We need an AC servo motor of our own for the small indexing and lifting axes our customers build. It has to deliver 400 W at 3000 rpm: 1.3 Nm continuous, 3.8 Nm peak, and 5000 rpm at most. Our 200 V amplifier gives 2.6 A continuous and 7.8 A peak. Some axes are vertical, so the motor must hold at least 1.3 Nm with the power off and let go on 24 V. The amplifier reads position over a serial link, with a 5 V supply and a backup battery. It wants 17 bits per turn, and turns must still be counted while the machine is off.

It bolts to existing seats: a 60 mm square face, a 45 mm H7 bore, and two M6 screws on a 70 mm circle at opposite corners. Couplings expect a 12 h6 shaft with its tip 37.5 mm from the face, a 4 x 4 x 20 key and an M4 thread in the end. Belts pull 245 N sideways at 30 mm from the face, and there can be 98 N along the shaft; the bearings should last 20,000 hours at 3000 rpm under that. Keep it within 140 mm behind the face, 95 mm high from the underside of the flange to the top of the plugs, and 1.8 kg. All cables must unplug and leave towards the shaft end, because there's a panel right behind the motor. The encoder cable is up to 8 mm thick. Expect splashing coolant (IP65, except where the shaft comes out) and 40 °C air, with the motor on a black aluminium plate of 250 x 250 x 12 mm.

We plan 30,000 a year at a factory cost of about €75. We have winding, machining, grinding, press work and assembly in house, and the usual suppliers for castings, forgings, extrusions, mouldings, powder metal, rubber, springs, magnets, electronics and plating.

---

Positions are in mm behind the mounting face; minus means ahead of it.

**What the loads ask for**

1. **Bearing loads.** The bearings' centres lie at 4.5 and 99.9, and the belt pulls at -30. The front bearing carries 245 × 129.9 / 95.4 = 334 N, the rear one 89 N. A thrust of 98 N and a 40 N preload act rearwards together, so the front bearing also takes 138 N axially.

2. **Magnetic load.** With a 33 mm stator bore and a 42 mm stack, 1.3 Nm is a shear of 1.3 / (2π × 0.0165² × 0.042) = 18 kPa, reasonable without a fan. Peak torque triples it.

**Fitting motor, brake and encoder into 140 mm**

3. **Order along the shaft.** Front bearing, stator, brake, rear bearing, encoder. A brake ahead of the stator would need its leads taken past the windings, or a second socket through the frame's wall. At the rear, brake, leads and socket form one unit that can be tested before it is fitted.

4. **Windings.** Twelve slots and ten poles, one coil a tooth. Coil ends and insulators take about 5 mm at each end of the stack. Overlapping windings typically need 15 mm, which would push the rear from 124 to about 144 mm.

5. **Encoder.** A housed encoder with its own bearings and coupling takes some 40 mm and would reach 146 mm. Ours uses the motor's bearings: a glass disc on the shaft's end, read optically. A magnetic sensor would be shorter still, but would sit about 15 mm behind the brake's switched magnet.

6. **Housings.** A flange, a frame and a rear bracket of die-cast A380 aluminium, and a moulded cover. Zinc would add about 0.2 kg in the frame alone (0.15 kg at 2.4 times the density) and use up the mass allowance. An extruded frame needs its socket pad and well milled; casting forms them, which serves the cost.

7. **Two tie screws, not four.** The mounting screws own one diagonal, so two M4 × 80 screws take the other. The rear bearing's load tries to open the front joint with 89 N × 93 mm = 8.3 Nm. Over the 29 mm from the axis to the frame's edge that is 286 N, a small load for two M4 screws with a proof load of 5.1 kN each. Grooves leave 5.5 mm from each M6 screw's centre to the frame, enough for a 10 mm head.

**Getting the torque out of 2.6 A**

8. **Stator.** 120 sheets of 0.35 mm electrical steel. A slot mouth of 1.6 mm is too narrow for a winding nozzle. Twelve separate teeth would wind easily but need twelve joints. We stamp a chain of teeth on thin hinges. It opens straight, leaving about 7 mm between tips, then closes with one weld. That serves the cost.

9. **Heat.** A phase has 220 turns, about 24 m of 0.5 mm wire, or 2.9 Ω hot. Three phases at 2.6 A lose nearly 60 W. Epoxy potting and a shrink fit carry this to the frame.

10. **Rotor.** Twenty neodymium magnets, 2.5 mm thick, on flats under 0.2 mm glass tape, with 0.5 mm of air. Twelve slots and ten poles cog 60 times a turn, every 6°, so the two magnet rows are turned by half of that, 3°. I estimate 0.53 Nm/A warm, and 3.8 Nm at 7.8 A after saturation. There is almost no margin at peak.

**Carrying the belt**

11. **Front bearing.** A 6202. Its equivalent load is 0.56 × 334 + 1.9 × 138 = 449 N, so (7650 / 449)³ million turns give about 27,000 h at 3000 rpm. A 6001, which fits the 12 mm shaft directly, gives about 10,000 h. A collar and a circlip fix the inner ring; a stamped keeper clamps the outer one.

12. **Rear bearing.** A 6000, free to slide in its seat and preloaded by a wave washer, so the shaft can grow with heat. Both bearings are sealed, with C3 clearance and urea grease.

13. **Shaft.** C45. At the 12 mm shoulder the bending is 245 × 25.8 / 170 = 37 MPa, which the fillet about doubles; at the circlip groove and the keyway's end it is 25 MPa, which sharp corners may triple. Both come to about 75 MPa, against a fatigue limit of about 250 MPa.

**Holding a vertical axis with the power off**

14. **Brake.** Six springs of 27.7 N press an armature against a splined friction disc and a fixed plate. Two faces at 18 mm radius hold 2 × 0.35 × 166 × 0.018 = 2.1 Nm. One face would hold 1.05 Nm, too little. At a friction of 0.25 with springs 10% weak, 1.35 Nm remains.

15. **Release.** The coil is 73 Ω, so 24² / 73 = 7.9 W. The armature moves 0.12 mm. I estimate 250 N of pull hot, at 21.6 V and a 0.14 mm gap, against 166 N of springs. Ground spacers set the gap.

**Reading 17 bits beside a hot brake**

16. **Centring.** The disc has 0.4 mm of room on its hub and is centred by its tracks to 0.003 mm. At 12.4 mm radius that is under 1 arc minute, or about five 17-bit steps, to be corrected in the controller.

17. **Heat barrier.** I estimate nearly 100 °C at the rear bracket. The encoder stands on a PPS base rather than on metal; its parts are chosen for 105 °C.

**Three cables, all forwards**

18. **Plugs.** Straight plugs with an 8 mm cable bent above them would pass 95 mm. Right-angle plugs stay at 84.9 mm. The encoder cable runs forwards between the other two plugs. It crosses the power plug's foot, so the power plug goes on before the encoder's and comes off after it.

19. **Sealing.** Two O-rings, a cover gasket and a gasket at each socket. The shaft has only a 0.4 mm gap to the flange, as the brief allows.

**Making**

- Flange, frame, rear bracket: die-cast, then bored or turned, drilled and tapped; the frame is painted. Draft runs away from the partings.
- Stator and rotor sheets, keeper, balance plates, armature, brake plate: stamped. Armature and brake plate are ground where they rub.
- Shaft: turned, knurled, milled, ground between centres.
- Brake body and hub: sintered, so window and splines need no cutting.
- Spacers: cold-formed, ends ground. Springs: coiled.
- Friction disc: hot-pressed phenolic lining, faced.
- Cover, insulators, bobbin, encoder base, dust ring: injection moulded. Encoder hub: turned.
- Gasket: die cut. Circuit boards: FR4.
- Bought: bearings, magnets, wire, liners, resin, code disc, seals, plugs, screws.

**Assembly and service**

1. Line the stack, open it, wind it, close and weld it, solder on the connection board, pot it.
2. Warm the frame and drop the stator in. Fit earth lead and power socket.
3. Build the rotor, press on the brake hub, balance.
4. Thread on the keeper, fit front bearing and circlip, push the rotor into the flange, screw the keeper down.
5. Guide the frame over the rotor.
6. Fit and wire the brake in its bracket and test it. Energise it and turn the shaft slowly so that the splines meet; tighten the tie screws.
7. Fit wave washer, rear bearing, encoder base, detector and hub. Centre and bond the disc; fit dust ring and main board.
8. Lay the gasket, plug in the harness, close the cover.
9. Fit brake, power and encoder plugs in that order, then key and labels.

For service, with the motor off its seat, the cover comes off by four screws, and its harness is long enough to unplug.

**Check against the brief**

- 1.3 and 3.8 Nm: not shown. 0.53 × 2.6 = 1.38 Nm before iron and friction losses; peak is the tightest. A field calculation must settle turns and stack length before release, then a test.
- 5000 rpm: 0.53 × 524 / √3 = 160 V of the 200 V at no load; under load to be tested.
- Holding 1.3 Nm: met by calculation, 2.1 Nm, or 1.35 Nm in the poor case. Worn, that falls to 1.31 Nm, so friction must be measured.
- Release on 24 V: to be tested hot. Lining wear that opens the gap to about 0.21 mm ends it; how many emergency stops that allows must be worked out.
- 17 bits, serial link, turns counted on battery: disc and leads are provided for; the boards' circuits aren't in the model yet and must be designed, then to be tested.
- Seat, shaft, key, thread: met, with a 60 mm face, 45 h7 spigot, two 6.6 mm holes on 70 mm, 12 h6 shaft 37.5 mm long, 4 × 4 × 20 key and M4.
- 245 N and 98 N for 20,000 h: met for fatigue, 27,000 h; grease life when hot to be calculated from its maker's data and tested.
- Length: met, 124.3 of 140 mm. Height: met, 84.9 of 95 mm.
- Mass: about 1.6 kg estimated, to be weighed.
- Cables unplug and leave forwards: met, except for the power cable's bend. An 8 mm encoder cable has only 0.2 mm to spare beside the power plug. The power cable has only 25 mm to turn aside before the mounting plate, so it must be a flexible one. At 7 mm thick it bends at 22 mm radius, three diameters where four are usual: this stays open until a cable rated for it is found or the plug is moved back.
- IP65: to be tested.
- 40 °C on the stated plate: to be tested. A bare, unblackened plate runs hotter and shortens the nitrile seals' life.
- €75 at 30,000 a year: not costed; part prices and assembly times must be added up before release. Castings, stampings, sintered parts and the one-weld stator serve it.

design.py (build123d, millimetres) builds the pieces and their assembly, and ends with product, the parts list, where each made piece names the folder of its shop programs. Its other words: bodies: what moves as one, the first standing still; joins: how the copies of a body hold; joints: a tree, each at 0 in the pose drawn; after: joints that move first; stops: copies that meet at the end of a range; springs: their two ends; cables: drawn only; order: each copy with the way it comes from, and how far; show: about six seconds of the product at work; stands: false if it is held, hung or bolted down; mounted: what a wall, door or bench holds; in_place: wound, tied or threaded where it sits; yearly: how many are made in a year; spec: the ratings, loads, sizes and flows of such a product; drives: what moves each axis; tools: tool points with their payload; tolerances: datums, sizes and fits that matter, by piece. Part 1 of 3:

FILE: design.py
"""AC servo motor: 60 mm frame, 400 W at 3000 rpm, holding brake, 17-bit optical encoder."""
import functools
import math

from build123d import *


# Coaxial pieces: z runs along the shaft from the mounting face to the rear, y is up, x points to the far side.
# Sockets and plugs: x runs to the rear, y to the far side, z is up.

# Threads: pitch, tap drill, clearance hole
THREADS = {2: (0.4, 1.6, 2.4), 2.5: (0.45, 2.05, 2.9), 3: (0.5, 2.5, 3.4), 4: (0.7, 3.3, 4.5)}
LEAD_IN = 0.4
DRILL_POINT = 140
WASHER_T = 0.5
COVER_LOCK, TIE_LOCK, PLUG_LOCK, EARTH_LOCK = (5.6, 3.1, 1), (7, 4.1, 1.2), (5.1, 2.6, 0.6), (5.5, 2.7, 0.4)  # lock washers: outside, bore, height
SUNK_HEAD_D = 3.8  # ISO 7046, M2
PLATE_HEAD_D, PLATE_SINK_D = 5.5, 6.3  # ISO 7046, M3, and its countersink to ISO 15065

# Front flange
FLANGE = 60
FLANGE_T = 7
FLANGE_CORNER = 4
FLANGE_EDGE = 0.5
FLANGE_DRAFT = 1.5
PILOT_D = 45  # h7
PILOT_H = 3.7
SHAFT_HOLE_D = 15.8
BOLT_CIRCLE = 70
BOLT_HOLE_D = 6.6  # ISO 273 medium, for M6
BOLT_ANGLES = (45, 225)
TIE_ANGLES = (135, 315)
TIE_THREAD = 4
TIE_SINK_D = 5
FRONT_SPIGOT_D = 54
SPIGOT_PLAY = 0.03  # on the diameter, off the spigot
CLIP_ROOM_D, CLIP_ROOM_Z = 24, -2.3
FLANGE_POCKET_R, FLANGE_POCKET_W, FLANGE_POCKET_ARC, FLANGE_POCKET_Z = 22.4, 4.8, 92, 2.6
CORE_DRAFT, CAST_FILLET = 4, 0.8
ORING_CORD, GROOVE_W, GROOVE_DEEP = 1, 1.3, 0.75  # a quarter squeezed
FRONT_GROOVE_Z = 7.6

# Bearings: bore, outside, width, inner ring's shoulder
FRONT_BEARING = (15, 35, 11, 21.4)  # 6202, locates the shaft
REAR_BEARING = (10, 26, 8, 15.1)  # 6000, floats
FRONT_BEARING_Z = -1
KEEPER_Z = FRONT_BEARING_Z + FRONT_BEARING[2]
KEEPER_NIP = 0.2  # the outer ring, which may be 0.12 narrow, stands proud of the flange's boss, so that the keeper clamps it
BOSS_Z = KEEPER_Z - KEEPER_NIP
REAR_SEAT_D = REAR_BEARING[1] + 0.01  # the middle of H7, so that the outer ring slides
KEEPER_D, KEEPER_BORE, KEEPER_T = 50, 30, 1.5
KEEPER_SCREW_R, KEEPER_ANGLES, KEEPER_THREAD = 21.3, (90, 210, 330), (5.5, 6.5)
WAVE_OD, WAVE_ID, WAVE_T, WAVE_DRAWN, WAVE_FITTED = 25.6, 21, 0.3, 1.7, 1.4  # free it stands 2.4 high and is drawn lower
CLIP_T, CLIP_GROOVE_D, CLIP_GROOVE_W = 1, 14.3, 1.1  # DIN 471, 15 x 1

# Stator frame
BODY = 59.6  # across the flats, at the partings
FRAME_END = 71.5
FRAME_DRAFT = 0.5
FRAME_CORNER = 5
FLUTE_FROM, FLUTE_R, FLUTE_EDGE = 18.4, 8.5, 1  # the grooves behind the mounting holes
CHANNEL_R, CHANNEL_D, CHANNEL_WAIST = 34.5, 7.2, 5.4  # cored ways of the tie screws
PAD_Z, PAD_TOP, PAD_FAR, PAD_EDGE, PAD_CORNER = 46.5, 33.7, 10.5, 0.8, 1.5
SLIDE_DRAFT = 3
SEAT_DEEP = 1.5  # for the socket's flange
POWER_X = -14
POWER_SEAT = (48.3, 69, 15, 1.5, 4)  # from, to, width, corners, far rear corner
POWER_WELL = (49.5, 68, 13, 2, 3)
SOCKET_EAR_Z, SOCKET_EAR_SPAN, SOCKET_EAR_D = 58.5, 17, 5.4
POWER_SOCKET_SCREWS = [(SOCKET_EAR_Z, POWER_X + s * SOCKET_EAR_SPAN / 2) for s in (-1, 1)]
LEDGE_Y, LEDGE_END = 29, 58.5  # carries the earth lug
EARTH_AT, EARTH_LUG_T, EARTH_LUG_L, EARTH_LOOP_R = (52.7, -17.3), 0.5, 5.3, 3.7
POWER_SCREWS = ((50.3, -25.2), (66.8, -25.2), (50.3, -2.8), (65, -2.8))  # one at each corner of the gasket
PAD_THREADS = {2.5: (4.2, 4.9), 2: (3.1, 3.7)}  # tapped and drilled depth, which leave a floor of 1 over the bore

# Stator: a chain of 12 teeth on thin hinges, 55 turns of 0.5 mm wire a tooth, in star
STATOR_D, STATOR_BORE, STATOR_GRIP = 55, 33, 0.06
STACK_Z, STACK, SHEET = 18.5, 42, 0.35
SHEETS = round(STACK / SHEET)
SLOTS = 12
TOOTH_W, TOOTH_ROOT, TOOTH_NECK = 4.6, 24.2, 17.7
SLOT_MOUTH, TIP_T = 1.6, 0.6
SEAM_ANGLE, *HINGE_ANGLES = [(k + 0.5) * 360 / SLOTS for k in range(SLOTS)]
HINGE_R, HINGE_L, HINGE_RELIEF = 26.7, 2.8, 0.4  # the relief is narrow, to spare the yoke, and leaves a web of 0.6, which bends by 7% when the chain lies straight
YOKE_CUT = 0.02  # the yoke is sheared from each slot to its relief; at the seam the relief opens to the rim and takes the weld
PEG_R, PEG_HOLE_D, PEG_D, PEG_L = 25.6, 1.6, 1.4, 2
LINER_T, LINER_PLEAT = 0.25, 2  # the pleat unfolds while the chain is open, and then parts the two coils
CAP_T, CAP_H = 1.5, 4.5  # tooth insulator: under the coil, and over its cheeks
LINER_L = STACK + 2 * CAP_T  # it laps the insulators' flanks, which leaves 1.75 of creepage from coil to core
CAP_INNER, CAP_OUTER, CAP_FOOT = (16.8, 17.9, 6), (TOOTH_ROOT, 25.1, 10.4), 26.6  # cheeks: from, to, width
CAP_DRAFT = 0.5
COIL_R, COIL_SIDE, COIL_END = (18, 23.9), (2, 3.55), 2.9  # six layers of 11, 10, 11, 10, 8 and 5 turns; two thirds of it is copper
COIL_WIRE, COIL_TAIL = 0.5, (23, 2.9)
RESIN_Z, RESIN_BORE, RESIN_D, RESIN_NECK_D = 13.6, 33.4, 53.6, 51.6
LINK_BOARD_Z = STACK_Z + STACK + CAP_H
LINK_BOARD_D, LINK_BOARD_BORE, BOARD_T = 51, 34, 1
TAIL_HOLE_D, PHASE_HOLE_D = 0.8, 1.1
SOLDER_H = 1  # the joints are clipped to this height over the board
PHASE_R, PHASE_ANGLES = 18.7, (112, 127, 142)

# Shaft
SHAFT_D, SHAFT_L, SHAFT_CHAMFER, STEP_CHAMFER = 12, 37.5, 0.7, 0.3  # h6
SHOULDER_Z, SHOULDER_FILLET = -4.2, 0.8
END_THREAD, END_THREAD_L, END_DRILL_L, END_SINK_D = 4, 15, 18, 6
KEY_W, KEY_L, KEYWAY_DEEP, KEY_FROM_TIP = 4, 20, 2.5, 5  # DIN 6885 A
KEY_Z = -SHAFT_L + KEY_FROM_TIP + KEY_L / 2
KEYWAY_W = KEY_W - 0.02  # P9
KEY_ANGLE = -15  # on the far side
COLLAR_D, CORE_SEAT_D, NECK_D, HUB_SEAT_D, TAIL_D, STUB_D = 20, 18, 17, 13, 12.2, 6
BEARING_GRIP, CORE_GRIP, HUB_GRIP = 0.01, 0.04, 0.03  # on the diameter
KNURL_DEEP = 0.2  # the core's seat has a straight knurl, which is drawn plain
STUB_Z, SHAFT_END = 104.7, 109.7
UNGROUND = (COLLAR_D, CORE_SEAT_D + CORE_GRIP, NECK_D, TAIL_D)
STUB_THREAD_L, STUB_DRILL_L, STUB_SINK_D = 7, 9, 3.6

# Rotor: 10 poles in two rows, turned against each other to cancel cogging
POLES, SKEW = 10, 3
POLE_FLAT, RIB_W, RIB_H = 13.3, 0.8, 0.4
MAGNET_W, MAGNET_T, MAGNET_EDGE = 7.6, 2.5, 1.8
WRAP_T = 0.2
BALANCE_D, BALANCE_T = 31.6, 1.5

# Rear bracket
SIDE_ARM, TOP_ARM, DRUM_R = 19.6, 18.4, 29.5  # half widths of the cross, and the drum between its arms
SIDE_ARM_CORNER, TOP_ARM_CORNER, ARM_ROOT = 2.2, 1.4, 0.8
BRACKET_END = 88.5
BRACKET_DRAFT = 1.2
EAR_END, EAR_SET_BACK, EAR_EDGE = 80.5, 0.6, 0.6
EAR_POCKET_R, EAR_POCKET_ANGLE, EAR_POCKET_D, EAR_POCKET_END = 31.3, 11.5, 3.6, 76.3
BRACKET_SPIGOT_Z, REAR_GROOVE_Z = 68.7, 69.6
BRAKE_ROOM_D, BRAKE_PILOT_L = 51, 3
WALL_Z, WALL_T = 94.5, 3
REAR_BEARING_Z = WALL_Z + WAVE_FITTED  # the wave washer lies between it and the brake's body
COVER_SPIGOT_D = 54.4
BEARING_BOSS_D, BASE_Z = 33, 105.7
BASE_SCREW_R, BASE_ANGLES, BASE_BOSS_W = 21, (90, 210, 330), 6.5
BOSS_DRAFT = 3
COVER_THREAD, BASE_THREAD = (9, 10.2), (7, 8)  # tapped and drilled depth
COVER_SCREWS = [(x * 26.5, y * 15.2) for x in (-1, 1) for y in (-1, 1)]
BRAKE_SOCKET_Z, BRAKE_X = 80, 14.7  # over the brake's leads, on the far side of the encoder's gland and cable
BRAKE_PAD_W, BRAKE_PAD_TOP, BRAKE_PAD_STOCK, BRAKE_WELL_D, BRAKE_WELL_DEEP = 12.2, 30.4, 0.7, 6.5, 12.5
BRAKE_PLUG_SCREWS, BRAKE_SOCKET_SCREWS = ([(BRAKE_SOCKET_Z + s * 5.6, BRAKE_X + s * way * 2.9) for s in (-1, 1)] for way in (1, -1))  # each pair straddles the contacts
BRAKE_PAD_THREAD = (4.4, 5.4)

# Holding brake: springs close it, 24 V opens it
BRAKE_D, BRAKE_L, BRAKE_BORE, AIR_GAP = 50, 16, 13, 0.12  # ground spacers and armature and a faced lining hold the gap within 0.02
BRAKE_Z = WALL_Z - BRAKE_L
POLE_D, WINDOW_D, WINDOW_DEEP = 24, 39, 12.2
BRAKE_SCREW_R, LEAD_ANGLE = 22.25, 55
BRAKE_ANGLES = [LEAD_ANGLE + 60 + 120 * k for k in range(3)]
SPRING_ANGLES = [LEAD_ANGLE + 30 + 60 * k for k in range(6)]
LEAD_SLOT_W = 4
SPRING_D, SPRING_WIRE, SPRING_COILS, SPRING_FREE = 3.5, 0.7, 14, 16.6
POCKET_D, POCKET_DEEP = 3.8, 13
SPRING_L = POCKET_DEEP + AIR_GAP
ARMATURE_T, LINING_T, PLATE_T = 3.8, 2.4, 2.4
ARMATURE_Z = BRAKE_Z - AIR_GAP - ARMATURE_T
LINING_Z = ARMATURE_Z - LINING_T
PLATE_Z = LINING_Z - PLATE_T
ARMATURE_D, ARMATURE_BORE, PLATE_BORE = 49.6, 14, 25
SPACER_D, SPACER_BORE, SPACER_PLAY = 5, 3.2, 0.2
SPACER_L = BRAKE_Z - LINING_Z
LINING_D, LINING_BAND_D, LINING_RELIEF = 39, 33, 0.3
DISC_COLLAR_D, DISC_COLLAR_L = 24, PLATE_T  # it reaches through the plate, and meets the hub before the bracket's spigot meets the frame
HUB_Z, HUB_L = 67, 7
SPLINES, SPLINE_ROOT_D, SPLINE_TIP_D, SPLINE_W, SPLINE_PLAY = 8, 17, 20.6, 3.4, 0.1
HUB_LEAD_L, HUB_LEAD_ANGLE, HUB_LEAD_LAND, DISC_FLARE = 0.6, 30, 0.15, 0.4  # together they catch a disc that lies 0.5 off centre
BOBBIN_WALL, BOBBIN_PLAY, BOBBIN_L = 0.85, 0.1, 12
BOBBIN_DRAFT, BOBBIN_TAPER = 1, 0.1
BRAKE_COIL_D, BRAKE_LEAD_D = WINDOW_D - 0.6, 0.8
ANCHOR_R, ANCHOR_APART, ANCHOR_END = 19.9, 2.4, 22  # where the bobbin's tab grips the leads

# Encoder
BASE_D, BASE_T, BASE_BORE = 48, 2, 13.6
BASE_PILOT_L, BASE_PILOT_BORE, BASE_PILOT_EDGE = 1.5, 23, 0.2
BASE_COLUMN_L = 2.5
RING_Z = BASE_Z + BASE_T
DETECTOR_X, DETECTOR_W, DETECTOR_T = (7, 23), 14, 0.8
DETECTOR_PEGS, DETECTOR_PEG_D, DETECTOR_HOLE_D = [(8.8, s * 5.2) for s in (-1, 1)], 1.2, 1.25
TRACK_R = 12.4
HEADER_X, HEADER_PINS, HEADER_PITCH, HEADER_HOLE_D = 20.3, 8, 1.27, 0.65
HEADER_PIN, HEADER_SOCKET_H, HEADER_ENTRY = 0.4, 4.4, 3
DISC_Z, DISC_D, DISC_BORE, DISC_T = 110, 31, 9, 1
DISC_PILOT_D = DISC_BORE - 0.4  # room to centre the disc by its tracks, not by its bore
CODE_HUB_D, CODE_HUB_END, CODE_HUB_FLOOR, CODE_HUB_PLAY = 12, 112.2, SHAFT_END + 0.3, 0.03
RING_BORE, RING_WALL, RING_H = 32, 1.5, 9
COLUMN_ANGLES, COLUMN_D = (30, 150, 270), 5.2
EMITTER_D, EMITTER_RIM_D, EMITTER_PITCH, EMITTER_HOLE_D, ARM_H = 3, 3.8, 2.54, 0.9, 4.5
MAIN_BOARD_Z = RING_Z + RING_H
MAIN_BOARD_D, MAIN_BOARD_FLAT, BOARD_SOCKET_Y = 48, 21, -12
BOARD_SOCKET_L, BOARD_SOCKET_H = 5.4, 3.2
MOULD_DRAFT = 0.6

# Encoder cover
GASKET_T, GASKET_FREE = 0.8, 1
COVER_Z = BRACKET_END + GASKET_T
COVER_END, COVER_EDGE = 124.3, 0.6
COVER_FOOT = 20  # half width of the cover's lower arm
STOP_ANGLE, STOP_R, STOP_W = 41, 25, 2.6  # ribs that land on the bracket and set the gasket's squeeze
COVER_WALL = 2
LUG_Z, LUG_T, LUG_CORNER, LUG_RIM, LUG_POCKET = 94.3, 4, 2.4, 1, 2
RECESS_Z, RECESS_X, RECESS_Y = 120.2, 22.6, 10
STEP_W, STEP_TOP, STEP_END, STEP_CORNER, STEP_EDGE = 31, 32, 121, 2.5, 0.5
ENCODER_SOCKET_Z = 103.5
ENCODER_WELL = (ENCODER_SOCKET_Z - 7, ENCODER_SOCKET_Z + 7, 9)
ENCODER_SCREWS = [(ENCODER_SOCKET_Z + u * 8, v * 7.5) for u in (-1, 1) for v in (-1, 1)]
ENCODER_SOCKET_SCREWS = [(ENCODER_SOCKET_Z, v * 7.5) for v in (-1, 1)]
INSERT_WALL, INSERT_L, INSERT_THREAD_L = 0.5, 5, 4.2  # closed ends keep water out of the encoder

SEAL_T, SEAL_FREE = 0.5, 0.6
PLUG_Z, PLUG_L, PLUG_FOOT = 47, 23.2, 3.5
POWER_FOOT_W, POWER_BODY_L, POWER_H, POWER_AXIS = 29, 16, 20.4, 11.9
POWER_FLANKS = (-11.3, 9.8)  # from its socket's middle; the encoder's cable, of 7 to 8 mm, runs straight past the far one
POWER_FOOT_NOTCH = (68.2, -6.8)  # lets it lift off past the encoder's gland
POWER_NECK_D, POWER_NECK_L = 14.6, 7.3
POWER_NUT_D, POWER_NUT_RIBBED, POWER_NUT_L, POWER_NOSE_D, POWER_MOUTH_D, POWER_RIBS = 17.6, 9.4, 14.2, 13.2, 10, 30
BRAKE_FLANGE, BRAKE_PLUG_H, BRAKE_AXIS, BRAKE_NECK_L = (16.4, 11), 8.5, (2, 4.5), 1
KEYWAY_DEPTH, KEYWAY_WIDTH, PLUG_PLAY = 1, 1.4, 0.1  # of each socket's shroud
ENCODER_FLANGE, SOCKET_FLANGE_T = (28, 24.6), 1.6
ENCODER_FOOT, ENCODER_FOOT_H, ENCODER_AXIS = (27, 22.6), 8.4, 10.8
ENCODER_HOOD, ENCODER_NUT_FROM = (18.6, 18.7, 8.7, 7), -16.5  # width, height, round of the top and of the back
ENCODER_NUT_D, ENCODER_NUT_RIBBED, ENCODER_NUT_L, ENCODER_NOSE_D, ENCODER_RIBS = 17.8, 10, 18.5, 12.6, 56

# Labels, without their print
LABEL_T = 0.1
APPROVAL_LABEL, APPROVAL_AT = (40, 14), (29.8, 16.7)
WARNING_SIDE, WARNING_AT = 25.5, (23, -9.4)
RATING_LABEL, RATING_AT = (46, 24), (38, -4)

AXIS_HEIGHT = FLANGE / 2
BASE = (Align.CENTER, Align.CENTER, Align.MIN)


# ---------------------------------------------------------------- features that several pieces share

def polar(r, angle):
    return r * math.cos(math.radians(angle)), r * math.sin(math.radians(angle))


def slope(length, angle):
    return length * math.tan(math.radians(angle))


def half_section(*points):
    """The (radius, z) outline of a round feature."""
    with BuildSketch(Plane.XZ) as section:
        with BuildLine():
            Polyline(*points, close=True)
        make_face()
    return section.sketch


def sleeve_section(outside, bore, low, high):
    return half_section((bore / 2, low), (outside / 2, low), (outside / 2, high), (bore / 2, high))


def drafted(outline, start, end, angle):
    """Prisms that narrow from z = start to z = end."""
    solids = []
    for face in outline.faces():
        with BuildPart() as prism:
            extrude(face, amount=abs(end - start), dir=(0, 0, 1))
            draft([f for f in prism.faces() if abs(f.normal_at().Z) < 0.5], Plane.XY, angle)
        solids += (prism.part if end > start else prism.part.mirror(Plane.XY)).translate((0, 0, start)).solids()
    return Part(solids)


def rounded_off(prisms, radius):
    """Rounds the edges of each prism's rear or upper face."""
    return Part([prism.fillet(radius, prism.faces().sort_by(Axis.Z)[-1].edges()) for prism in prisms.solids()])


def from_above(y):
    """A plane over the motor at height y; its coordinates are (z, x)."""
    return Plane(origin=(0, y, 0), x_dir=(0, 0, 1), z_dir=(0, 1, 0))


def oblong(start, end, width, across=0, corner=1.0):
    with BuildSketch() as outline:
        with Locations(((start + end) / 2, across)):
            RectangleRounded(end - start, width, corner)
    return outline.sketch


def blind_thread(d, tapped, drill):
    """A tapped hole from z = 0 down, with the drill's point."""
    r = THREADS[d][1] / 2
    with BuildPart() as hole:
        revolve(half_section((0, 0), (d / 2, 0), (d / 2, -tapped), (r, -tapped), (r, -drill), (0, -drill - slope(r, 90 - DRILL_POINT / 2))), Axis.Z)
    return hole.part


def make_sleeve(outside, bore, length):
    with BuildPart() as sleeve:
        revolve(sleeve_section(outside, bore, 0, length), Axis.Z)
    return sleeve.part


# ---------------------------------------------------------------- housings

def flange_outline():
    with BuildSketch() as outline:
        RectangleRounded(FLANGE, FLANGE, FLANGE_CORNER)
    return outline.sketch


def flange_pockets(top):
    """Cored out between the keeper's screws."""
    with BuildSketch() as outline:
        for angle in KEEPER_ANGLES:
            SlotArc(Edge.make_circle(FLANGE_POCKET_R, start_angle=angle + 60 - FLANGE_POCKET_ARC / 2, end_angle=angle + 60 + FLANGE_POCKET_ARC / 2),
                    FLANGE_POCKET_W + 2 * slope(top - BOSS_Z, CORE_DRAFT))
    return Part([core.fillet(CAST_FILLET, core.faces().sort_by(Axis.Z)[0].edges()) for core in drafted(outline.sketch, top, FLANGE_POCKET_Z, CORE_DRAFT).solids()])


def make_front_flange():
    spigot, seat, pilot, c = (FRONT_SPIGOT_D - SPIGOT_PLAY) / 2, FRONT_BEARING[1] / 2, PILOT_D / 2, LEAD_IN
    with BuildPart() as flange:
        add(drafted(flange_outline(), FLANGE_EDGE, FLANGE_T, FLANGE_DRAFT))
        add(drafted(flange_outline(), FLANGE_EDGE, 0, 45))
        revolve(half_section((0, -PILOT_H), (pilot - c, -PILOT_H), (pilot, c - PILOT_H), (pilot, 1), (spigot, 1), (spigot, BOSS_Z - c), (spigot - c, BOSS_Z), (0, BOSS_Z)), Axis.Z)
        revolve(sleeve_section(FRONT_SPIGOT_D, FRONT_SPIGOT_D - 2 * GROOVE_DEEP, FRONT_GROOVE_Z, FRONT_GROOVE_Z + GROOVE_W), Axis.Z, mode=Mode.SUBTRACT)
        revolve(half_section((0, -PILOT_H), (SHAFT_HOLE_D / 2, -PILOT_H), (SHAFT_HOLE_D / 2, CLIP_ROOM_Z), (CLIP_ROOM_D / 2, CLIP_ROOM_Z), (CLIP_ROOM_D / 2, FRONT_BEARING_Z),
                             (seat, FRONT_BEARING_Z), (seat, BOSS_Z - c), (seat + c, BOSS_Z), (0, BOSS_Z)), Axis.Z, mode=Mode.SUBTRACT)
        add(flange_pockets(BOSS_Z + 1), mode=Mode.SUBTRACT)
        with Locations(*[polar(BOLT_CIRCLE / 2, a) for a in BOLT_ANGLES]):
            Hole(BOLT_HOLE_D / 2)
        with Locations(*[Location((*polar(BOLT_CIRCLE / 2, a), 0), (180, 0, 0)) for a in TIE_ANGLES]):
            CounterSinkHole(TIE_THREAD / 2, TIE_SINK_D / 2, counter_sink_angle=90)
        with Locations(*[(*polar(KEEPER_SCREW_R, a), BOSS_Z) for a in KEEPER_ANGLES]):
            add(blind_thread(3, *KEEPER_THREAD), mode=Mode.SUBTRACT)
    return flange.part


def frame_outline():
    half = BODY / 2
    with BuildSketch() as outline:
        RectangleRounded(BODY, BODY, FRAME_CORNER)
        with Locations(*[(s * (FLUTE_FROM + half), s * (FLUTE_FROM + half)) for s in (-1, 1)]):
            RectangleRounded(BODY, BODY, FLUTE_R, mode=Mode.SUBTRACT)
        fillet([v for v in outline.vertices() if abs(abs(v.X + v.Y) - half - FLUTE_FROM) < 0.01], FLUTE_EDGE)
    return outline.sketch


def frame_body(start=FLANGE_T):
    """The outside of the stator frame, with the pad for the power socket."""
    with BuildSketch() as outline:
        with Locations(((PAD_FAR - BODY / 2) / 2, PAD_TOP)):
            Rectangle(PAD_FAR + BODY / 2, PAD_TOP)
    with BuildPart() as pad:
        add(drafted(outline.sketch, FRAME_END, PAD_Z, FRAME_DRAFT))
        split(bisect_by=from_above(PAD_TOP), keep=Keep.BOTTOM)
        fillet(pad.faces().sort_by(Axis.Z)[0].edges().filter_by(Axis.Y), PAD_CORNER)
        fillet([e for e in pad.edges() if abs(e.center().Y - PAD_TOP) < 0.01 and e.center().Z < FRAME_END - 1], PAD_EDGE)
    with BuildPart() as body:
        add(drafted(frame_outline(), FRAME_END, start, FRAME_DRAFT))
        add(pad.part)
    return body.part


def tie_channels(more=0):
    middle, grow = (FLANGE_T + FRAME_END) / 2, (CHANNEL_D - CHANNEL_WAIST) / (FRAME_END - FLANGE_T) * more
    with BuildPart() as channel:
        revolve(half_section((0, FLANGE_T - more), (CHANNEL_D / 2 + grow, FLANGE_T - more), (CHANNEL_WAIST / 2, middle), (CHANNEL_D / 2 + grow, FRAME_END + more), (0, FRAME_END + more)), Axis.Z)
    return [channel.part.translate(polar(CHANNEL_R, a)) for a in TIE_ANGLES]


def socket_outline(start, end, width, corner, clear, less=0.0, ears=False):
    """The power socket's seat or well, as (z, x); its far rear corner leaves the gasket a land beside the plug's notch."""
    with BuildSketch() as outline:
        with Locations(((start + end) / 2, POWER_X)):
            Rectangle(end - start - 2 * less, width - 2 * less)
        fillet(sorted(outline.vertices(), key=lambda v: v.X + v.Y)[:-1], corner - less)
        fillet(max(outline.vertices(), key=lambda v: v.X + v.Y), clear - less)
        if ears:
            with Locations((SOCKET_EAR_Z, POWER_X)):
                SlotCenterToCenter(SOCKET_EAR_SPAN, SOCKET_EAR_D - 2 * less, rotation=90)
    return outline.sketch


def socket_well():
    """Seat and well of the power socket, which a slide forms."""
    floor = PAD_TOP - SEAT_DEEP
    with BuildPart() as well:
        add(from_above(0) * drafted(socket_outline(*POWER_SEAT, ears=True), PAD_TOP, floor, SLIDE_DRAFT))
        with BuildPart():
            add(from_above(0) * drafted(socket_outline(*POWER_WELL), floor, 14, SLIDE_DRAFT))
            add(from_above(0) * drafted(oblong(PAD_Z, LEDGE_END + 1, 20, POWER_X, 2), 13, LEDGE_Y, SLIDE_DRAFT), mode=Mode.SUBTRACT)
    return well.part


def make_stator_frame():
    front, rear, c = FRONT_SPIGOT_D / 2, STATOR_D / 2, LEAD_IN
    with BuildPart() as frame:
        add(frame_body())
        revolve(half_section((0, FLANGE_T), (front + c, FLANGE_T), (front, FLANGE_T + c), (front, STACK_Z), (rear, STACK_Z), (rear, FRAME_END - c), (rear + c, FRAME_END), (0, FRAME_END)), Axis.Z, mode=Mode.SUBTRACT)
        add(tie_channels(), mode=Mode.SUBTRACT)
        add(socket_well(), mode=Mode.SUBTRACT)
        for y, d, places in ((PAD_TOP, 2.5, POWER_SCREWS), (PAD_TOP - SEAT_DEEP, 2, POWER_SOCKET_SCREWS), (LEDGE_Y, 2.5, [EARTH_AT])):
            with Locations(from_above(y)):
                with Locations(*places):
                    add(blind_thread(d, *PAD_THREADS[d]), mode=Mode.SUBTRACT)
    return frame.part


def cross_outline(foot=TOP_ARM, less=0.0):
    """The section of bracket and cover: a drum with four arms, open at the corners for the screws."""
    with BuildSketch() as outline:
        RectangleRounded(BODY - 2 * less, 2 * (SIDE_ARM - less), SIDE_ARM_CORNER - less)
        for arm, side in ((TOP_ARM, Align.MIN), (foot, Align.MAX)):
            RectangleRounded(2 * (arm - less), BODY / 2 - less, TOP_ARM_CORNER - less, align=(Align.CENTER, side))
        Circle(DRUM_R - less)
        fillet([v for v in outline.vertices() if abs(math.hypot(v.X, v.Y) - DRUM_R + less) < 0.01], ARM_ROOT)
    return outline.sketch


def corner_outline(radius, less=0.0):
    """Fills the two corners of the cross where the tie screws lie."""
    side = BODY / 2 - 5
    with BuildSketch() as outline:
        with Locations(*[(s * (side - BODY) / 2, s * (BODY - side) / 2) for s in (-1, 1)]):
            RectangleRounded(side - 2 * less, side - 2 * less, radius - less)
    return outline.sketch


def bracket_body():
    """The rear bracket as it is cast: the cross with the brake socket's pad, the ears for the tie screws, and the outline of the bosses for bearing and encoder."""
    with BuildSketch() as cross:
        add(cross_outline())
        with Locations((BRAKE_X, BRAKE_PAD_TOP + BRAKE_PAD_STOCK)):
            RectangleRounded(BRAKE_PAD_W, BRAKE_PAD_TOP, 0.6, align=(Align.CENTER, Align.MAX))
    with BuildSketch() as bosses:
        Circle(BEARING_BOSS_D / 2)
        for angle in BASE_ANGLES:
            SlotCenterPoint(polar(BASE_SCREW_R - 4, angle), polar(BASE_SCREW_R, angle), BASE_BOSS_W)
        fillet([v for v in bosses.vertices() if abs(math.hypot(v.X, v.Y) - BEARING_BOSS_D / 2) < 0.01], 1.5)
    return [drafted(cross.sketch, FRAME_END, BRACKET_END, BRACKET_DRAFT), rounded_off(drafted(corner_outline(FRAME_CORNER, EAR_SET_BACK), FRAME_END, EAR_END, BRACKET_DRAFT), EAR_EDGE)], bosses.sketch


def boss_roots(bracket):
    """Where the bosses stand on the bracket's wall."""
    return [e for e in bracket.edges() if abs(e.center().Z - WALL_Z - WALL_T) < 0.01 and math.hypot(e.center().X, e.center().Y) < BRAKE_D / 2]


def ear_pockets(start):
    """Core out the roots of the ears."""
    with BuildSketch() as outline:
        with Locations(*[polar(EAR_POCKET_R, a + side * EAR_POCKET_ANGLE) for a in TIE_ANGLES for side in (-1, 1)]):
            Circle(EAR_POCKET_D / 2 + slope(FRAME_END - start, CORE_DRAFT))
    return drafted(outline.sketch, start, EAR_POCKET_END, CORE_DRAFT)


def make_rear_bracket():
    front, rear, room, pilot, seat, c = (STATOR_D - SPIGOT_PLAY) / 2, COVER_SPIGOT_D / 2, BRAKE_ROOM_D / 2, BRAKE_D / 2, REAR_SEAT_D / 2, LEAD_IN
    back = WALL_Z + WALL_T
    body, bosses = bracket_body()
    with BuildPart() as bracket:
        add(body)
        revolve(half_section((0, BRACKET_SPIGOT_Z), (front - c, BRACKET_SPIGOT_Z), (front, BRACKET_SPIGOT_Z + c), (front, FRAME_END + 1), (rear, FRAME_END + 1), (rear, back - c), (rear - c, back), (0, back)), Axis.Z)
        add(drafted(bosses, back, BASE_Z, BOSS_DRAFT))
        fillet(boss_roots(bracket), CAST_FILLET)
        revolve(sleeve_section(STATOR_D, STATOR_D - 2 * GROOVE_DEEP, REAR_GROOVE_Z, REAR_GROOVE_Z + GROOVE_W), Axis.Z, mode=Mode.SUBTRACT)
        revolve(half_section((0, BRACKET_SPIGOT_Z), (room + c, BRACKET_SPIGOT_Z), (room, BRACKET_SPIGOT_Z + c), (room, WALL_Z - BRAKE_PILOT_L - 1), (pilot, WALL_Z - BRAKE_PILOT_L),
                             (pilot, WALL_Z), (seat, WALL_Z), (seat, BASE_Z - c), (seat + c, BASE_Z), (0, BASE_Z)), Axis.Z, mode=Mode.SUBTRACT)
        add(ear_pockets(FRAME_END - 1), mode=Mode.SUBTRACT)
        with Locations(*[polar(BOLT_CIRCLE / 2, a) for a in TIE_ANGLES]):
            Hole(THREADS[TIE_THREAD][2] / 2)
        with Locations(*[(*polar(BRAKE_SCREW_R, a), WALL_Z) for a in BRAKE_ANGLES]):
            Cylinder(THREADS[3][2] / 2, WALL_T, align=BASE, mode=Mode.SUBTRACT)
        with Locations(*[(*at, BRACKET_END) for at in COVER_SCREWS]):
            add(blind_thread(3, *COVER_THREAD), mode=Mode.SUBTRACT)
        with Locations(*[(*polar(BASE_SCREW_R, a), BASE_Z) for a in BASE_ANGLES]):
            add(blind_thread(2.5, *BASE_THREAD), mode=Mode.SUBTRACT)
        split(bisect_by=from_above(BRAKE_PAD_TOP), keep=Keep.BOTTOM)
        with Locations(from_above(BRAKE_PAD_TOP)):
            with Locations((BRAKE_SOCKET_Z, BRAKE_X)):
                Hole(BRAKE_WELL_D / 2, BRAKE_WELL_DEEP)
            with Locations(*BRAKE_PLUG_SCREWS, *BRAKE_SOCKET_SCREWS):
                add(blind_thread(2, *BRAKE_PAD_THREAD), mode=Mode.SUBTRACT)
    return bracket.part


def cover_room_outline():
    """The cover's mouth: it slips over the bracket's spigot and leaves lands for the screws."""
    with BuildSketch() as outline:
        Circle(COVER_SPIGOT_D / 2 + 0.2)
        RectangleRounded(2 * (TOP_ARM - COVER_WALL), BODY - 2 * COVER_WALL, 1)
        RectangleRounded(BODY - 2 * COVER_WALL, 2 * (COVER_SCREWS[-1][1] - 3.2), 1)
    return outline.sketch


def screw_recesses(more=0.0):
    with BuildSketch() as outline:
        with Locations(*[(x * (RECESS_X + 10), y * (RECESS_Y + 10)) for x in (-1, 1) for y in (-1, 1)]):
            RectangleRounded(20 + 2 * more, 20 + 2 * more, 2 + more)
    return drafted(outline.sketch, COVER_END + 1, RECESS_Z - more, MOULD_DRAFT)


def cover_room():
    with BuildPart() as room:
        add(drafted(cover_room_outline(), COVER_Z, COVER_END - COVER_WALL, MOULD_DRAFT))
        add(screw_recesses(COVER_WALL), mode=Mode.SUBTRACT)
        rib = drafted(oblong(STOP_R, DRUM_R, STOP_W, corner=0.5), COVER_END - 1, WALL_Z + WALL_T, 0.5)
        add([rib.rotate(Axis.Z, half + side * STOP_ANGLE) for side in (-1, 1) for half in (0, 180)], mode=Mode.SUBTRACT)
    return room.part


def cover_screw_holes():
    with BuildSketch() as outline:
        with Locations(*COVER_SCREWS):
            Circle(1.85)
    return drafted(outline.sketch, COVER_Z, RECESS_Z, 0.5)


def cover_wells():
    """The socket's window and the holes of its inserts, which a slide forms."""
    with BuildPart() as wells:
        add(from_above(0) * drafted(oblong(*ENCODER_WELL), STEP_TOP, 26.5, 1))
        with Locations(from_above(26.5)):
            for d, places in ((2.5, ENCODER_SCREWS), (2, ENCODER_SOCKET_SCREWS)):
                with Locations(*places):
                    Cylinder(d / 2 + INSERT_WALL, STEP_TOP - 26.5, align=BASE)
    return wells.part


def lug_pockets():
    """They reach from the cover's flanks to a thin rim."""
    with BuildSketch() as outline:
        add(corner_outline(LUG_CORNER, LUG_RIM))
        add(cross_outline(COVER_FOOT, -0.2), mode=Mode.SUBTRACT)
    return drafted(outline.sketch, LUG_Z, LUG_Z + LUG_POCKET, 2)


def make_encoder_cover():
    with BuildPart() as cover:
        add(drafted(cross_outline(COVER_FOOT), LUG_Z, COVER_Z, MOULD_DRAFT))
        add(rounded_off(drafted(cross_outline(COVER_FOOT), LUG_Z, COVER_END, MOULD_DRAFT), COVER_EDGE))
        add(from_above(0) * rounded_off(drafted(oblong(COVER_Z, STEP_END, STEP_W, corner=STEP_CORNER), BODY / 2 - 1, STEP_TOP, MOULD_DRAFT), STEP_EDGE))
        add(rounded_off(drafted(corner_outline(LUG_CORNER), LUG_Z, LUG_Z + LUG_T, MOULD_DRAFT), COVER_EDGE))  # the lugs guard the tie screws
        add(lug_pockets(), mode=Mode.SUBTRACT)
        add(screw_recesses(), mode=Mode.SUBTRACT)
        add(cover_room(), mode=Mode.SUBTRACT)
        add(cover_screw_holes(), mode=Mode.SUBTRACT)
        add(cover_wells(), mode=Mode.SUBTRACT)
    return cover.part


def make_cover_gasket():
    with BuildPart() as gasket:
        with BuildSketch():
            add(cross_outline(less=0.3))
            Circle(COVER_SPIGOT_D / 2 + 0.1, mode=Mode.SUBTRACT)
            with Locations(*COVER_SCREWS):
                Circle(1.6, mode=Mode.SUBTRACT)
        extrude(amount=GASKET_FREE)
    return gasket.part


def make_bearing_keeper():
    with BuildPart() as keeper:
        with BuildSketch():
            Circle(KEEPER_D / 2)
            Circle(KEEPER_BORE / 2, mode=Mode.SUBTRACT)
            with Locations(*[polar(KEEPER_SCREW_R, a) for a in KEEPER_ANGLES]):
                Circle(THREADS[3][2] / 2, mode=Mode.SUBTRACT)
        extrude(amount=KEEPER_T)
    return keeper.part


# ---------------------------------------------------------------- stator

def slot_corners(inset=0.0):
    """One flank of a slot, from its mouth to the yoke; the tooth lies along x."""
    pitch = 180 / SLOTS
    mouth = STATOR_BORE / 2 + TIP_T + inset
    along, across = polar(1, pitch), polar(SLOT_MOUTH / 2, pitch - 90)
    return [(along[0] * mouth + across[0], along[1] * mouth + across[1]), (TOOTH_NECK + inset, TOOTH_W / 2 + inset), (TOOTH_ROOT - inset, TOOTH_W / 2 + inset), (TOOTH_ROOT - inset, slope(TOOTH_ROOT - inset, pitch))]


def slot_outline(inset=0.0, mouth=True):
    """A slot, on the line between tooth 0 and tooth 1."""
    pitch = 180 / SLOTS
    flank = slot_corners(inset)
    if mouth:
        flank.insert(0, tuple(a + b for a, b in zip(polar(STATOR_BORE / 2 - 1, pitch), polar(SLOT_MOUTH / 2, pitch - 90))))
    other = [polar(math.hypot(x, y), 2 * pitch - math.degrees(math.atan2(y, x))) for x, y in flank[:-1]]
    return flank + other[::-1]


def stator_outline():
    rim = (STATOR_D + STATOR_GRIP) / 2
    with BuildSketch() as outline:
        Circle(rim)
        Circle(STATOR_BORE / 2, mode=Mode.SUBTRACT)
        with PolarLocations(0, SLOTS):
            Polygon(*slot_outline(), align=None, mode=Mode.SUBTRACT)
        with PolarLocations(PEG_R, SLOTS):
            Circle(PEG_HOLE_D / 2, mode=Mode.SUBTRACT)
        with Locations(*[Location(polar(HINGE_R, a), a) for a in HINGE_ANGLES]):
            SlotOverall(HINGE_L, HINGE_RELIEF, rotation=90, mode=Mode.SUBTRACT)
        SlotCenterPoint(polar(rim, SEAM_ANGLE), polar(HINGE_R, SEAM_ANGLE), HINGE_RELIEF, mode=Mode.SUBTRACT)
        with PolarLocations(HINGE_R, SLOTS, start_angle=SEAM_ANGLE):
            Rectangle(HINGE_R - TOOTH_ROOT, YOKE_CUT, align=(Align.MAX, Align.CENTER), mode=Mode.SUBTRACT)
    return outline.sketch


def make_stator_lamination():
    """Stamped shut, so that it is round again after it has been opened for winding."""
    with BuildPart() as lamination:
        extrude(stator_outline(), amount=SHEET)
    return lamination.part


def make_slot_liner():
    """The stack runs from z = 0."""
    floor = math.hypot(*slot_corners(LINER_T)[-1])
    with BuildPart() as liner:
        with BuildSketch(Plane.XY.offset(-CAP_T)):
            Polygon(*slot_outline(0, False), *slot_outline(LINER_T, False)[::-1], align=None)
            with Locations(Location(polar(floor, 180 / SLOTS), 180 / SLOTS)):
                Rectangle(LINER_PLEAT, 2 * LINER_T, align=(Align.MAX, Align.CENTER))
        extrude(amount=LINER_L)
    return liner.part


def make_tooth_insulator():
    """It carries the tooth's outline on, between the liners' ends."""
    (tip, back, wide), (start, end, cheek) = CAP_INNER, CAP_OUTER
    flank = [(tip, wide / 2), (TOOTH_NECK - 0.55, wide / 2), (TOOTH_NECK, TOOTH_W / 2), (back, TOOTH_W / 2)]
    with BuildSketch() as cheeks:
        Polygon(*[(x, -y) for x, y in flank], *flank[::-1], align=None)
        with Locations(((start + end) / 2, 0)):
            Rectangle(end - start, cheek)
    with BuildPart() as cap:
        with Locations(((TOOTH_NECK + CAP_FOOT) / 2, 0)):
            Box(CAP_FOOT - TOOTH_NECK, TOOTH_W, CAP_T, align=BASE)
        add(drafted(cheeks.sketch, 0, CAP_H, CAP_DRAFT))
        with Locations((PEG_R, 0, -PEG_L)):
            Cone(PEG_D / 2 - 0.05, PEG_D / 2, PEG_L, align=BASE)
    return cap.part


def make_stator_coil():
    """Wound on a tooth that lies along x; the stack runs from z = 0."""
    width, length = TOOTH_W + 2 * LINER_T, LINER_L
    with BuildPart() as coil:
        for r, side in zip(COIL_R, COIL_SIDE):
            with BuildSketch(Plane.YZ.offset(r)):
                with Locations((0, STACK / 2)):
                    RectangleRounded(width + 2 * side, length + 2 * COIL_END, 2.2)
        loft(ruled=True)
        with Locations((PEG_R, 0, STACK / 2)):
            Box(20, width, length, mode=Mode.SUBTRACT)
        with Locations(*[(COIL_TAIL[0], s * COIL_TAIL[1], STACK + CAP_T + 1) for s in (-1, 1)]):
            Cylinder(COIL_WIRE / 2, CAP_H + BOARD_T - CAP_T - 1, align=BASE)
    return coil.part


TOOTH_PLACES = [Rot(0, 0, k * 360 / SLOTS) for k in range(SLOTS)]
CAP_PLACES = [turn * end for end in (Rot(180, 0, 0), Pos(0, 0, STACK)) for turn in TOOTH_PLACES]


def make_encapsulation():
    """Epoxy round the coil ends and between the coils; the stack runs from z = 0."""
    bore, front, rim, neck = RESIN_BORE / 2, RESIN_Z - STACK_Z, RESIN_D / 2, RESIN_NECK_D / 2
    coil, cap, liner = make_stator_coil(), make_tooth_insulator(), make_slot_liner()
    with BuildPart() as resin:
        revolve(half_section((bore, front), (rim - 1, front), (rim, front + 1), (rim, 0), (bore, 0)), Axis.Z)
        revolve(half_section((bore, STACK), (rim, STACK), (rim, STACK + 1.2), (neck, STACK + 2), (neck, STACK + CAP_H), (bore, STACK + CAP_H)), Axis.Z)
        with BuildSketch():
            with PolarLocations(0, SLOTS):
                Polygon(*slot_outline(LINER_T, False), align=None)
        extrude(amount=STACK)
        add([place * liner for place in TOOTH_PLACES], mode=Mode.SUBTRACT)
        add([place * coil for place in TOOTH_PLACES], mode=Mode.SUBTRACT)
        add([place * cap for place in CAP_PLACES], mode=Mode.SUBTRACT)
    return resin.part.solids().sort_by(SortBy.VOLUME)[-1]


def coil_tails():
    """Start and finish of each coil, on the connection board."""
    r, angle = math.hypot(*COIL_TAIL), math.degrees(math.atan2(COIL_TAIL[1], COIL_TAIL[0]))
    return [(r, k * 360 / SLOTS + s * angle) for k in range(SLOTS) for s in (-1, 1)]


def make_connection_board():
    with BuildPart() as board:
        with BuildSketch():
            Circle(LINK_BOARD_D / 2)
            Circle(LINK_BOARD_BORE / 2, mode=Mode.SUBTRACT)
            with Locations(*[polar(*tail) for tail in coil_tails()]):
                Circle(TAIL_HOLE_D / 2, mode=Mode.SUBTRACT)
            with Locations(*[polar(PHASE_R, a) for a in PHASE_ANGLES]):
                Circle(PHASE_HOLE_D / 2, mode=Mode.SUBTRACT)
        extrude(amount=BOARD_T)
    return board.part


# ---------------------------------------------------------------- rotor

def shaft_steps():
    """Diameter and rear end of each step, from the tip."""
    return [(SHAFT_D, SHOULDER_Z), (FRONT_BEARING[0] + BEARING_GRIP, KEEPER_Z), (COLLAR_D, STACK_Z - BALANCE_T), (CORE_SEAT_D + CORE_GRIP, STACK_Z + STACK + BALANCE_T + 0.5),
            (NECK_D, HUB_Z), (HUB_SEAT_D + HUB_GRIP, HUB_Z + HUB_L + STEP_CHAMFER), (TAIL_D, REAR_BEARING_Z), (REAR_BEARING[0] + BEARING_GRIP, STUB_Z), (STUB_D - CODE_HUB_PLAY, SHAFT_END)]


def shaft_outline(stock=0.0):
    """(radius, z) along the shaft; each step has a lead-in at the end from which its piece goes on. The fits may carry grinding stock."""
    points, start, last = [], -SHAFT_L, 0
    steps = [(d + 2 * stock * (d not in UNGROUND), end) for d, end in shaft_steps()]
    for (d, end), (following, _) in zip(steps, [*steps[1:], (0, 0)]):
        front = (STEP_CHAMFER if last else SHAFT_CHAMFER) * (d > last)
        rear = STEP_CHAMFER * (d > following)
        points += [(d / 2 - front, start), (d / 2, start + front)] if front else [(d / 2, start)]
        points += [(d / 2, end - rear), (d / 2 - rear, end)] if rear else [(d / 2, end)]
        start, last = end, d
    return points


def make_shaft():
    with BuildPart() as shaft:
        revolve(half_section((0, -SHAFT_L), *shaft_outline(), (0, SHAFT_END)), Axis.Z)
        fillet([e for e in shaft.edges().filter_by(GeomType.CIRCLE) if abs(e.radius - SHAFT_D / 2) < 0.001 and abs(e.arc_center.Z - SHOULDER_Z) < 0.001], SHOULDER_FILLET)
        revolve(sleeve_section(COLLAR_D, CLIP_GROOVE_D, FRONT_BEARING_Z - CLIP_GROOVE_W, FRONT_BEARING_Z), Axis.Z, mode=Mode.SUBTRACT)
        with Locations(Location((0, 0, -SHAFT_L), (180, 0, 0))):
            add(blind_thread(END_THREAD, END_THREAD_L, END_DRILL_L), mode=Mode.SUBTRACT)
            CounterSinkHole(END_THREAD / 2, END_SINK_D / 2, 3, counter_sink_angle=60)
        with Locations((0, 0, SHAFT_END)):
            add(blind_thread(3, STUB_THREAD_L, STUB_DRILL_L), mode=Mode.SUBTRACT)
            CounterSinkHole(1.5, STUB_SINK_D / 2, 2, counter_sink_angle=60)
        with BuildSketch(from_above(SHAFT_D / 2 - KEYWAY_DEEP)):
            with Locations((KEY_Z, 0)):
                SlotOverall(KEY_L, KEYWAY_W)
        extrude(amount=KEY_W, mode=Mode.SUBTRACT)
    return shaft.part


def rotor_corners():
    """Ten flats for the magnets, with a rib between each two that spaces them."""
    corner, points = POLE_FLAT / math.cos(math.pi / POLES), []
    foot = corner - slope(RIB_W / 2, 180 / POLES)
    for k in range(POLES):
        turn = (k + 0.5) * 360 / POLES
        points += [tuple(a + b for a, b in zip(polar(r, turn), polar(side * RIB_W / 2, turn + 90))) for r, side in ((foot, -1), (corner + RIB_H, -1), (corner + RIB_H, 1), (foot, 1))]
    return points


def make_rotor_lamination():
    with BuildPart() as lamination:
        with BuildSketch():
            Polygon(*rotor_corners(), align=None)
            Circle(CORE_SEAT_D / 2, mode=Mode.SUBTRACT)
        extrude(amount=SHEET)
    return lamination.part


def make_magnet():
    half = MAGNET_W / 2
    with BuildPart() as magnet:
        with BuildSketch():
            with BuildLine():
                Polyline((MAGNET_EDGE, half), (0, half), (0, -half), (MAGNET_EDGE, -half))
                ThreePointArc((MAGNET_EDGE, -half), (MAGNET_T, 0), (MAGNET_EDGE, half))
            make_face()
        extrude(amount=STACK / 2)
    return magnet.part

def make_magnet_wrap():
    return make_sleeve(2 * (POLE_FLAT + MAGNET_T + WRAP_T), 2 * (POLE_FLAT + MAGNET_T), STACK)


def make_balance_plate():
    return make_sleeve(BALANCE_D, CORE_SEAT_D, BALANCE_T)


# ---------------------------------------------------------------- brake

def lead_slot():
    """Runs through the magnet's outer ring from end to end, and holds the leads' slack."""
    with BuildSketch() as outline:
        with Locations(Location(polar(WINDOW_D / 2 - 0.2, LEAD_ANGLE), LEAD_ANGLE)):
            Rectangle(10, LEAD_SLOT_W, align=(Align.MIN, Align.CENTER))
    return outline.sketch


def make_brake_body():
    """The magnet; its poles lie on z = 0. The sintered steel is carbon-free iron powder, MPIF FF-0000."""
    rim, c = (BRAKE_D - 2 * SPIGOT_PLAY) / 2, LEAD_IN
    with BuildPart() as body:
        revolve(half_section((BRAKE_BORE / 2, 0), (POLE_D / 2, 0), (POLE_D / 2, WINDOW_DEEP), (WINDOW_D / 2, WINDOW_DEEP), (WINDOW_D / 2, 0), (rim, 0),
                             (rim, BRAKE_L - c), (rim - c, BRAKE_L), (BRAKE_BORE / 2, BRAKE_L)), Axis.Z)
        with Locations(*[polar(BRAKE_SCREW_R, a) for a in BRAKE_ANGLES]):
            Hole(1.5)
        with Locations(*[polar(BRAKE_SCREW_R, a) for a in SPRING_ANGLES]):
            Cylinder(POCKET_D / 2, POCKET_DEEP, align=BASE, mode=Mode.SUBTRACT)
        extrude(lead_slot(), amount=BRAKE_L, mode=Mode.SUBTRACT)
    return body.part


def notched_ring(outside, bore, notch):
    """A brake plate, with three notches round the screws."""
    with BuildSketch() as outline:
        Circle(outside / 2)
        for angle in BRAKE_ANGLES:
            SlotCenterPoint(polar(BRAKE_SCREW_R + 5, angle), polar(BRAKE_SCREW_R, angle), notch, mode=Mode.SUBTRACT)
        Circle(bore / 2, mode=Mode.SUBTRACT)
    return outline.sketch


def make_armature():
    with BuildPart() as armature:
        extrude(notched_ring(ARMATURE_D, ARMATURE_BORE, SPACER_D + SPACER_PLAY), amount=ARMATURE_T)
    return armature.part


def make_brake_plate():
    """Its screws lie flush, clear of the live joints on the connection board."""
    with BuildPart() as plate:
        extrude(notched_ring(ARMATURE_D, PLATE_BORE, SPACER_BORE), amount=PLATE_T)
        with Locations(*[Location((*polar(BRAKE_SCREW_R, a), 0), (180, 0, 0)) for a in BRAKE_ANGLES]):
            CounterSinkHole(SPACER_BORE / 2, PLATE_SINK_D / 2, counter_sink_angle=90)
    return plate.part


def spline_outline(play=0.0):
    with BuildSketch() as outline:
        with PolarLocations(SPLINE_TIP_D / 4, SPLINES):
            RectangleRounded(SPLINE_TIP_D / 2 + 2 * play, SPLINE_W + 2 * play, 0.6 + play)
        Circle(SPLINE_ROOT_D / 2 + play)
        fillet([v for v in outline.vertices() if abs(math.hypot(v.X, v.Y) - SPLINE_ROOT_D / 2 - play) < 0.01], 0.6 - play)
    return outline.sketch


def hub_lead_in():
    """On tips and flanks, at the end that enters the disc."""
    return drafted(spline_outline(-HUB_LEAD_LAND), HUB_L - HUB_LEAD_L, HUB_L, HUB_LEAD_ANGLE)


def make_brake_hub():
    with BuildPart() as hub:
        extrude(spline_outline(), amount=HUB_L - HUB_LEAD_L)
        add(hub_lead_in())
        Hole(HUB_SEAT_D / 2)
    return hub.part


def make_friction_disc():
    """The bakelite is a resin-bonded lining for holding brakes, with a static friction of 0.35 to 0.45 on dry steel."""
    rim, band, step, collar = LINING_D / 2, LINING_BAND_D / 2, LINING_RELIEF, DISC_COLLAR_D / 2
    with BuildPart() as disc:
        revolve(half_section((0, -DISC_COLLAR_L), (collar - 0.1, -DISC_COLLAR_L), (collar, step), (band - step, step), (band, 0), (rim, 0), (rim, LINING_T), (band, LINING_T),
                             (band - step, LINING_T - step), (0, LINING_T - step)), Axis.Z)
        extrude(spline_outline(SPLINE_PLAY), amount=DISC_COLLAR_L + LINING_T, both=True, mode=Mode.SUBTRACT)
        chamfer(disc.faces().sort_by(Axis.Z)[0].inner_wires()[0].edges(), DISC_FLARE)
    return disc.part


def winding_room(rim):
    """(radius, z) of the room between the bobbin's cheeks, which open toward the rim."""
    barrel = POLE_D / 2 + BOBBIN_PLAY + BOBBIN_TAPER + BOBBIN_WALL
    cheek = BOBBIN_WALL + slope(WINDOW_D / 2 - barrel, BOBBIN_DRAFT)
    thin = cheek - slope(rim - barrel, BOBBIN_DRAFT)
    return [(rim, thin), (barrel, cheek), (barrel, BOBBIN_L - cheek), (rim, BOBBIN_L - thin)]


def make_brake_bobbin():
    """Its tab lies along y, in the magnet's slot; the leads are pressed into its notches, spliced to the wire there and potted with the coil."""
    bore, rim = POLE_D / 2 + BOBBIN_PLAY, WINDOW_D / 2 - BOBBIN_PLAY
    with BuildPart() as bobbin:
        revolve(half_section((bore + BOBBIN_TAPER, 0), (rim, 0), *winding_room(rim), (rim, BOBBIN_L), (bore, BOBBIN_L)), Axis.Z)
        with BuildSketch():
            with Locations((0, ANCHOR_END)):
                Rectangle(LEAD_SLOT_W - 0.4, ANCHOR_END - rim + 0.5, align=(Align.CENTER, Align.MAX))
            for side in (-1, 1):
                SlotCenterPoint((side * LEAD_SLOT_W / 2, ANCHOR_R), (side * ANCHOR_APART / 2, ANCHOR_R), BRAKE_LEAD_D, mode=Mode.SUBTRACT)
        extrude(amount=BOBBIN_WALL)
    return bobbin.part


def make_brake_coil():
    with BuildPart() as coil:
        revolve(half_section(*winding_room(BRAKE_COIL_D / 2)), Axis.Z)
    return coil.part


def make_brake_spacer():
    return make_sleeve(SPACER_D, SPACER_BORE, SPACER_L)


def make_brake_spring():
    return make_sleeve(SPRING_D, SPRING_D - 2 * SPRING_WIRE, SPRING_L)


# ---------------------------------------------------------------- encoder

def header_window(top):
    """Keeps the header's pins off the base."""
    return drafted(oblong(HEADER_X - 1.6, HEADER_X + 1.6, HEADER_PINS * HEADER_PITCH + 2), top, -BASE_PILOT_L, CORE_DRAFT)


def make_encoder_base():
    """Of resin, which keeps the bracket's heat from the optics. Its pilot sits in the bearing's seat, and its pegs locate the detector."""
    rim, pilot, bore, c = BASE_D / 2, (REAR_BEARING[1] - SPIGOT_PLAY) / 2, BASE_BORE / 2, BASE_PILOT_EDGE
    with BuildPart() as base:
        revolve(half_section((bore, 0), (BASE_PILOT_BORE / 2 - 0.3, 0), (BASE_PILOT_BORE / 2, -BASE_PILOT_L), (pilot - c, -BASE_PILOT_L), (pilot, c - BASE_PILOT_L), (pilot, 0),
                             (rim - slope(BASE_T, BOSS_DRAFT), 0), (rim, BASE_T), (bore, BASE_T)), Axis.Z)
        add(header_window(BASE_T + 1), mode=Mode.SUBTRACT)
        with Locations(*[(*at, BASE_T) for at in DETECTOR_PEGS]):
            Cylinder(DETECTOR_PEG_D / 2, DETECTOR_T, align=BASE)
        chamfer(base.edges().group_by(Axis.Z)[-1], c)
        with Locations(*[polar(BASE_SCREW_R, a) for a in BASE_ANGLES]):
            Hole(THREADS[2.5][2] / 2)
        with Locations(*[(*polar(BASE_SCREW_R, a), -BASE_COLUMN_L) for a in COLUMN_ANGLES]):
            Cone(COLUMN_D / 2 - slope(BASE_COLUMN_L, BOSS_DRAFT), COLUMN_D / 2, BASE_COLUMN_L, align=BASE)
            Hole(1)
    return base.part


def make_encoder_hub():
    """Clamped against the shaft's shoulder, on z = 0."""
    seat, top, floor = DISC_Z - STUB_Z, CODE_HUB_END - STUB_Z, CODE_HUB_FLOOR - STUB_Z
    pilot, hole = DISC_PILOT_D / 2, THREADS[3][2] / 2
    with BuildPart() as hub:
        revolve(half_section((STUB_D / 2 + 0.3, 0), (CODE_HUB_D / 2 - 0.3, 0), (CODE_HUB_D / 2, 0.3), (CODE_HUB_D / 2, seat), (pilot, seat), (pilot, top - 0.3), (pilot - 0.3, top),
                             (hole, top), (hole, floor), (STUB_D / 2, floor), (STUB_D / 2, 0.3)), Axis.Z)
    return hub.part


def make_code_disc():
    return make_sleeve(DISC_D, DISC_BORE, DISC_T)


def make_dust_ring():
    """Shields the disc, holds the emitter over it and carries the main board."""
    bore, lean = RING_BORE / 2, slope(RING_H, MOULD_DRAFT)
    with BuildPart() as ring:
        revolve(half_section((bore + lean, 0), (bore + RING_WALL - lean, 0), (bore + RING_WALL, RING_H), (bore, RING_H)), Axis.Z)
        for angle in COLUMN_ANGLES:
            add(drafted(oblong(bore + 0.6, BASE_SCREW_R - 1.3, 1.4, corner=0.3), RING_H, 0, MOULD_DRAFT).rotate(Axis.Z, angle))
        with Locations(*[polar(BASE_SCREW_R, a) for a in COLUMN_ANGLES]):
            Cone(COLUMN_D / 2 - lean, COLUMN_D / 2, RING_H, align=BASE)
            Cone(1.1 + lean, 1.1, RING_H, align=BASE, mode=Mode.SUBTRACT)
        add(drafted(oblong(TRACK_R - 3, bore + 1, 6), RING_H, RING_H - ARM_H, MOULD_DRAFT))
        with Locations((TRACK_R, 0, RING_H)):
            Cone(EMITTER_D / 2 + 0.05, EMITTER_D / 2 + 0.1, ARM_H, align=(Align.CENTER, Align.CENTER, Align.MAX), mode=Mode.SUBTRACT)
            Cylinder(EMITTER_RIM_D / 2 + 0.1, 2, mode=Mode.SUBTRACT)
        with Locations((bore, 0)):
            Box(8, DETECTOR_W + 0.4, DETECTOR_T + 0.2, align=BASE, mode=Mode.SUBTRACT)
    return ring.part


HEADER_PLACES = [(HEADER_X, ((HEADER_PINS - 1) / 2 - k) * HEADER_PITCH) for k in range(HEADER_PINS)]
EMITTER_PLACES = [(TRACK_R, s * EMITTER_PITCH / 2) for s in (1, -1)]


def make_detector_board():
    with BuildPart() as board:
        with BuildSketch():
            add(oblong(*DETECTOR_X, DETECTOR_W))
            with Locations(*HEADER_PLACES):
                Circle(HEADER_HOLE_D / 2, mode=Mode.SUBTRACT)
            with Locations(*DETECTOR_PEGS):
                Circle(DETECTOR_HOLE_D / 2, mode=Mode.SUBTRACT)
        extrude(amount=DETECTOR_T)
    return board.part
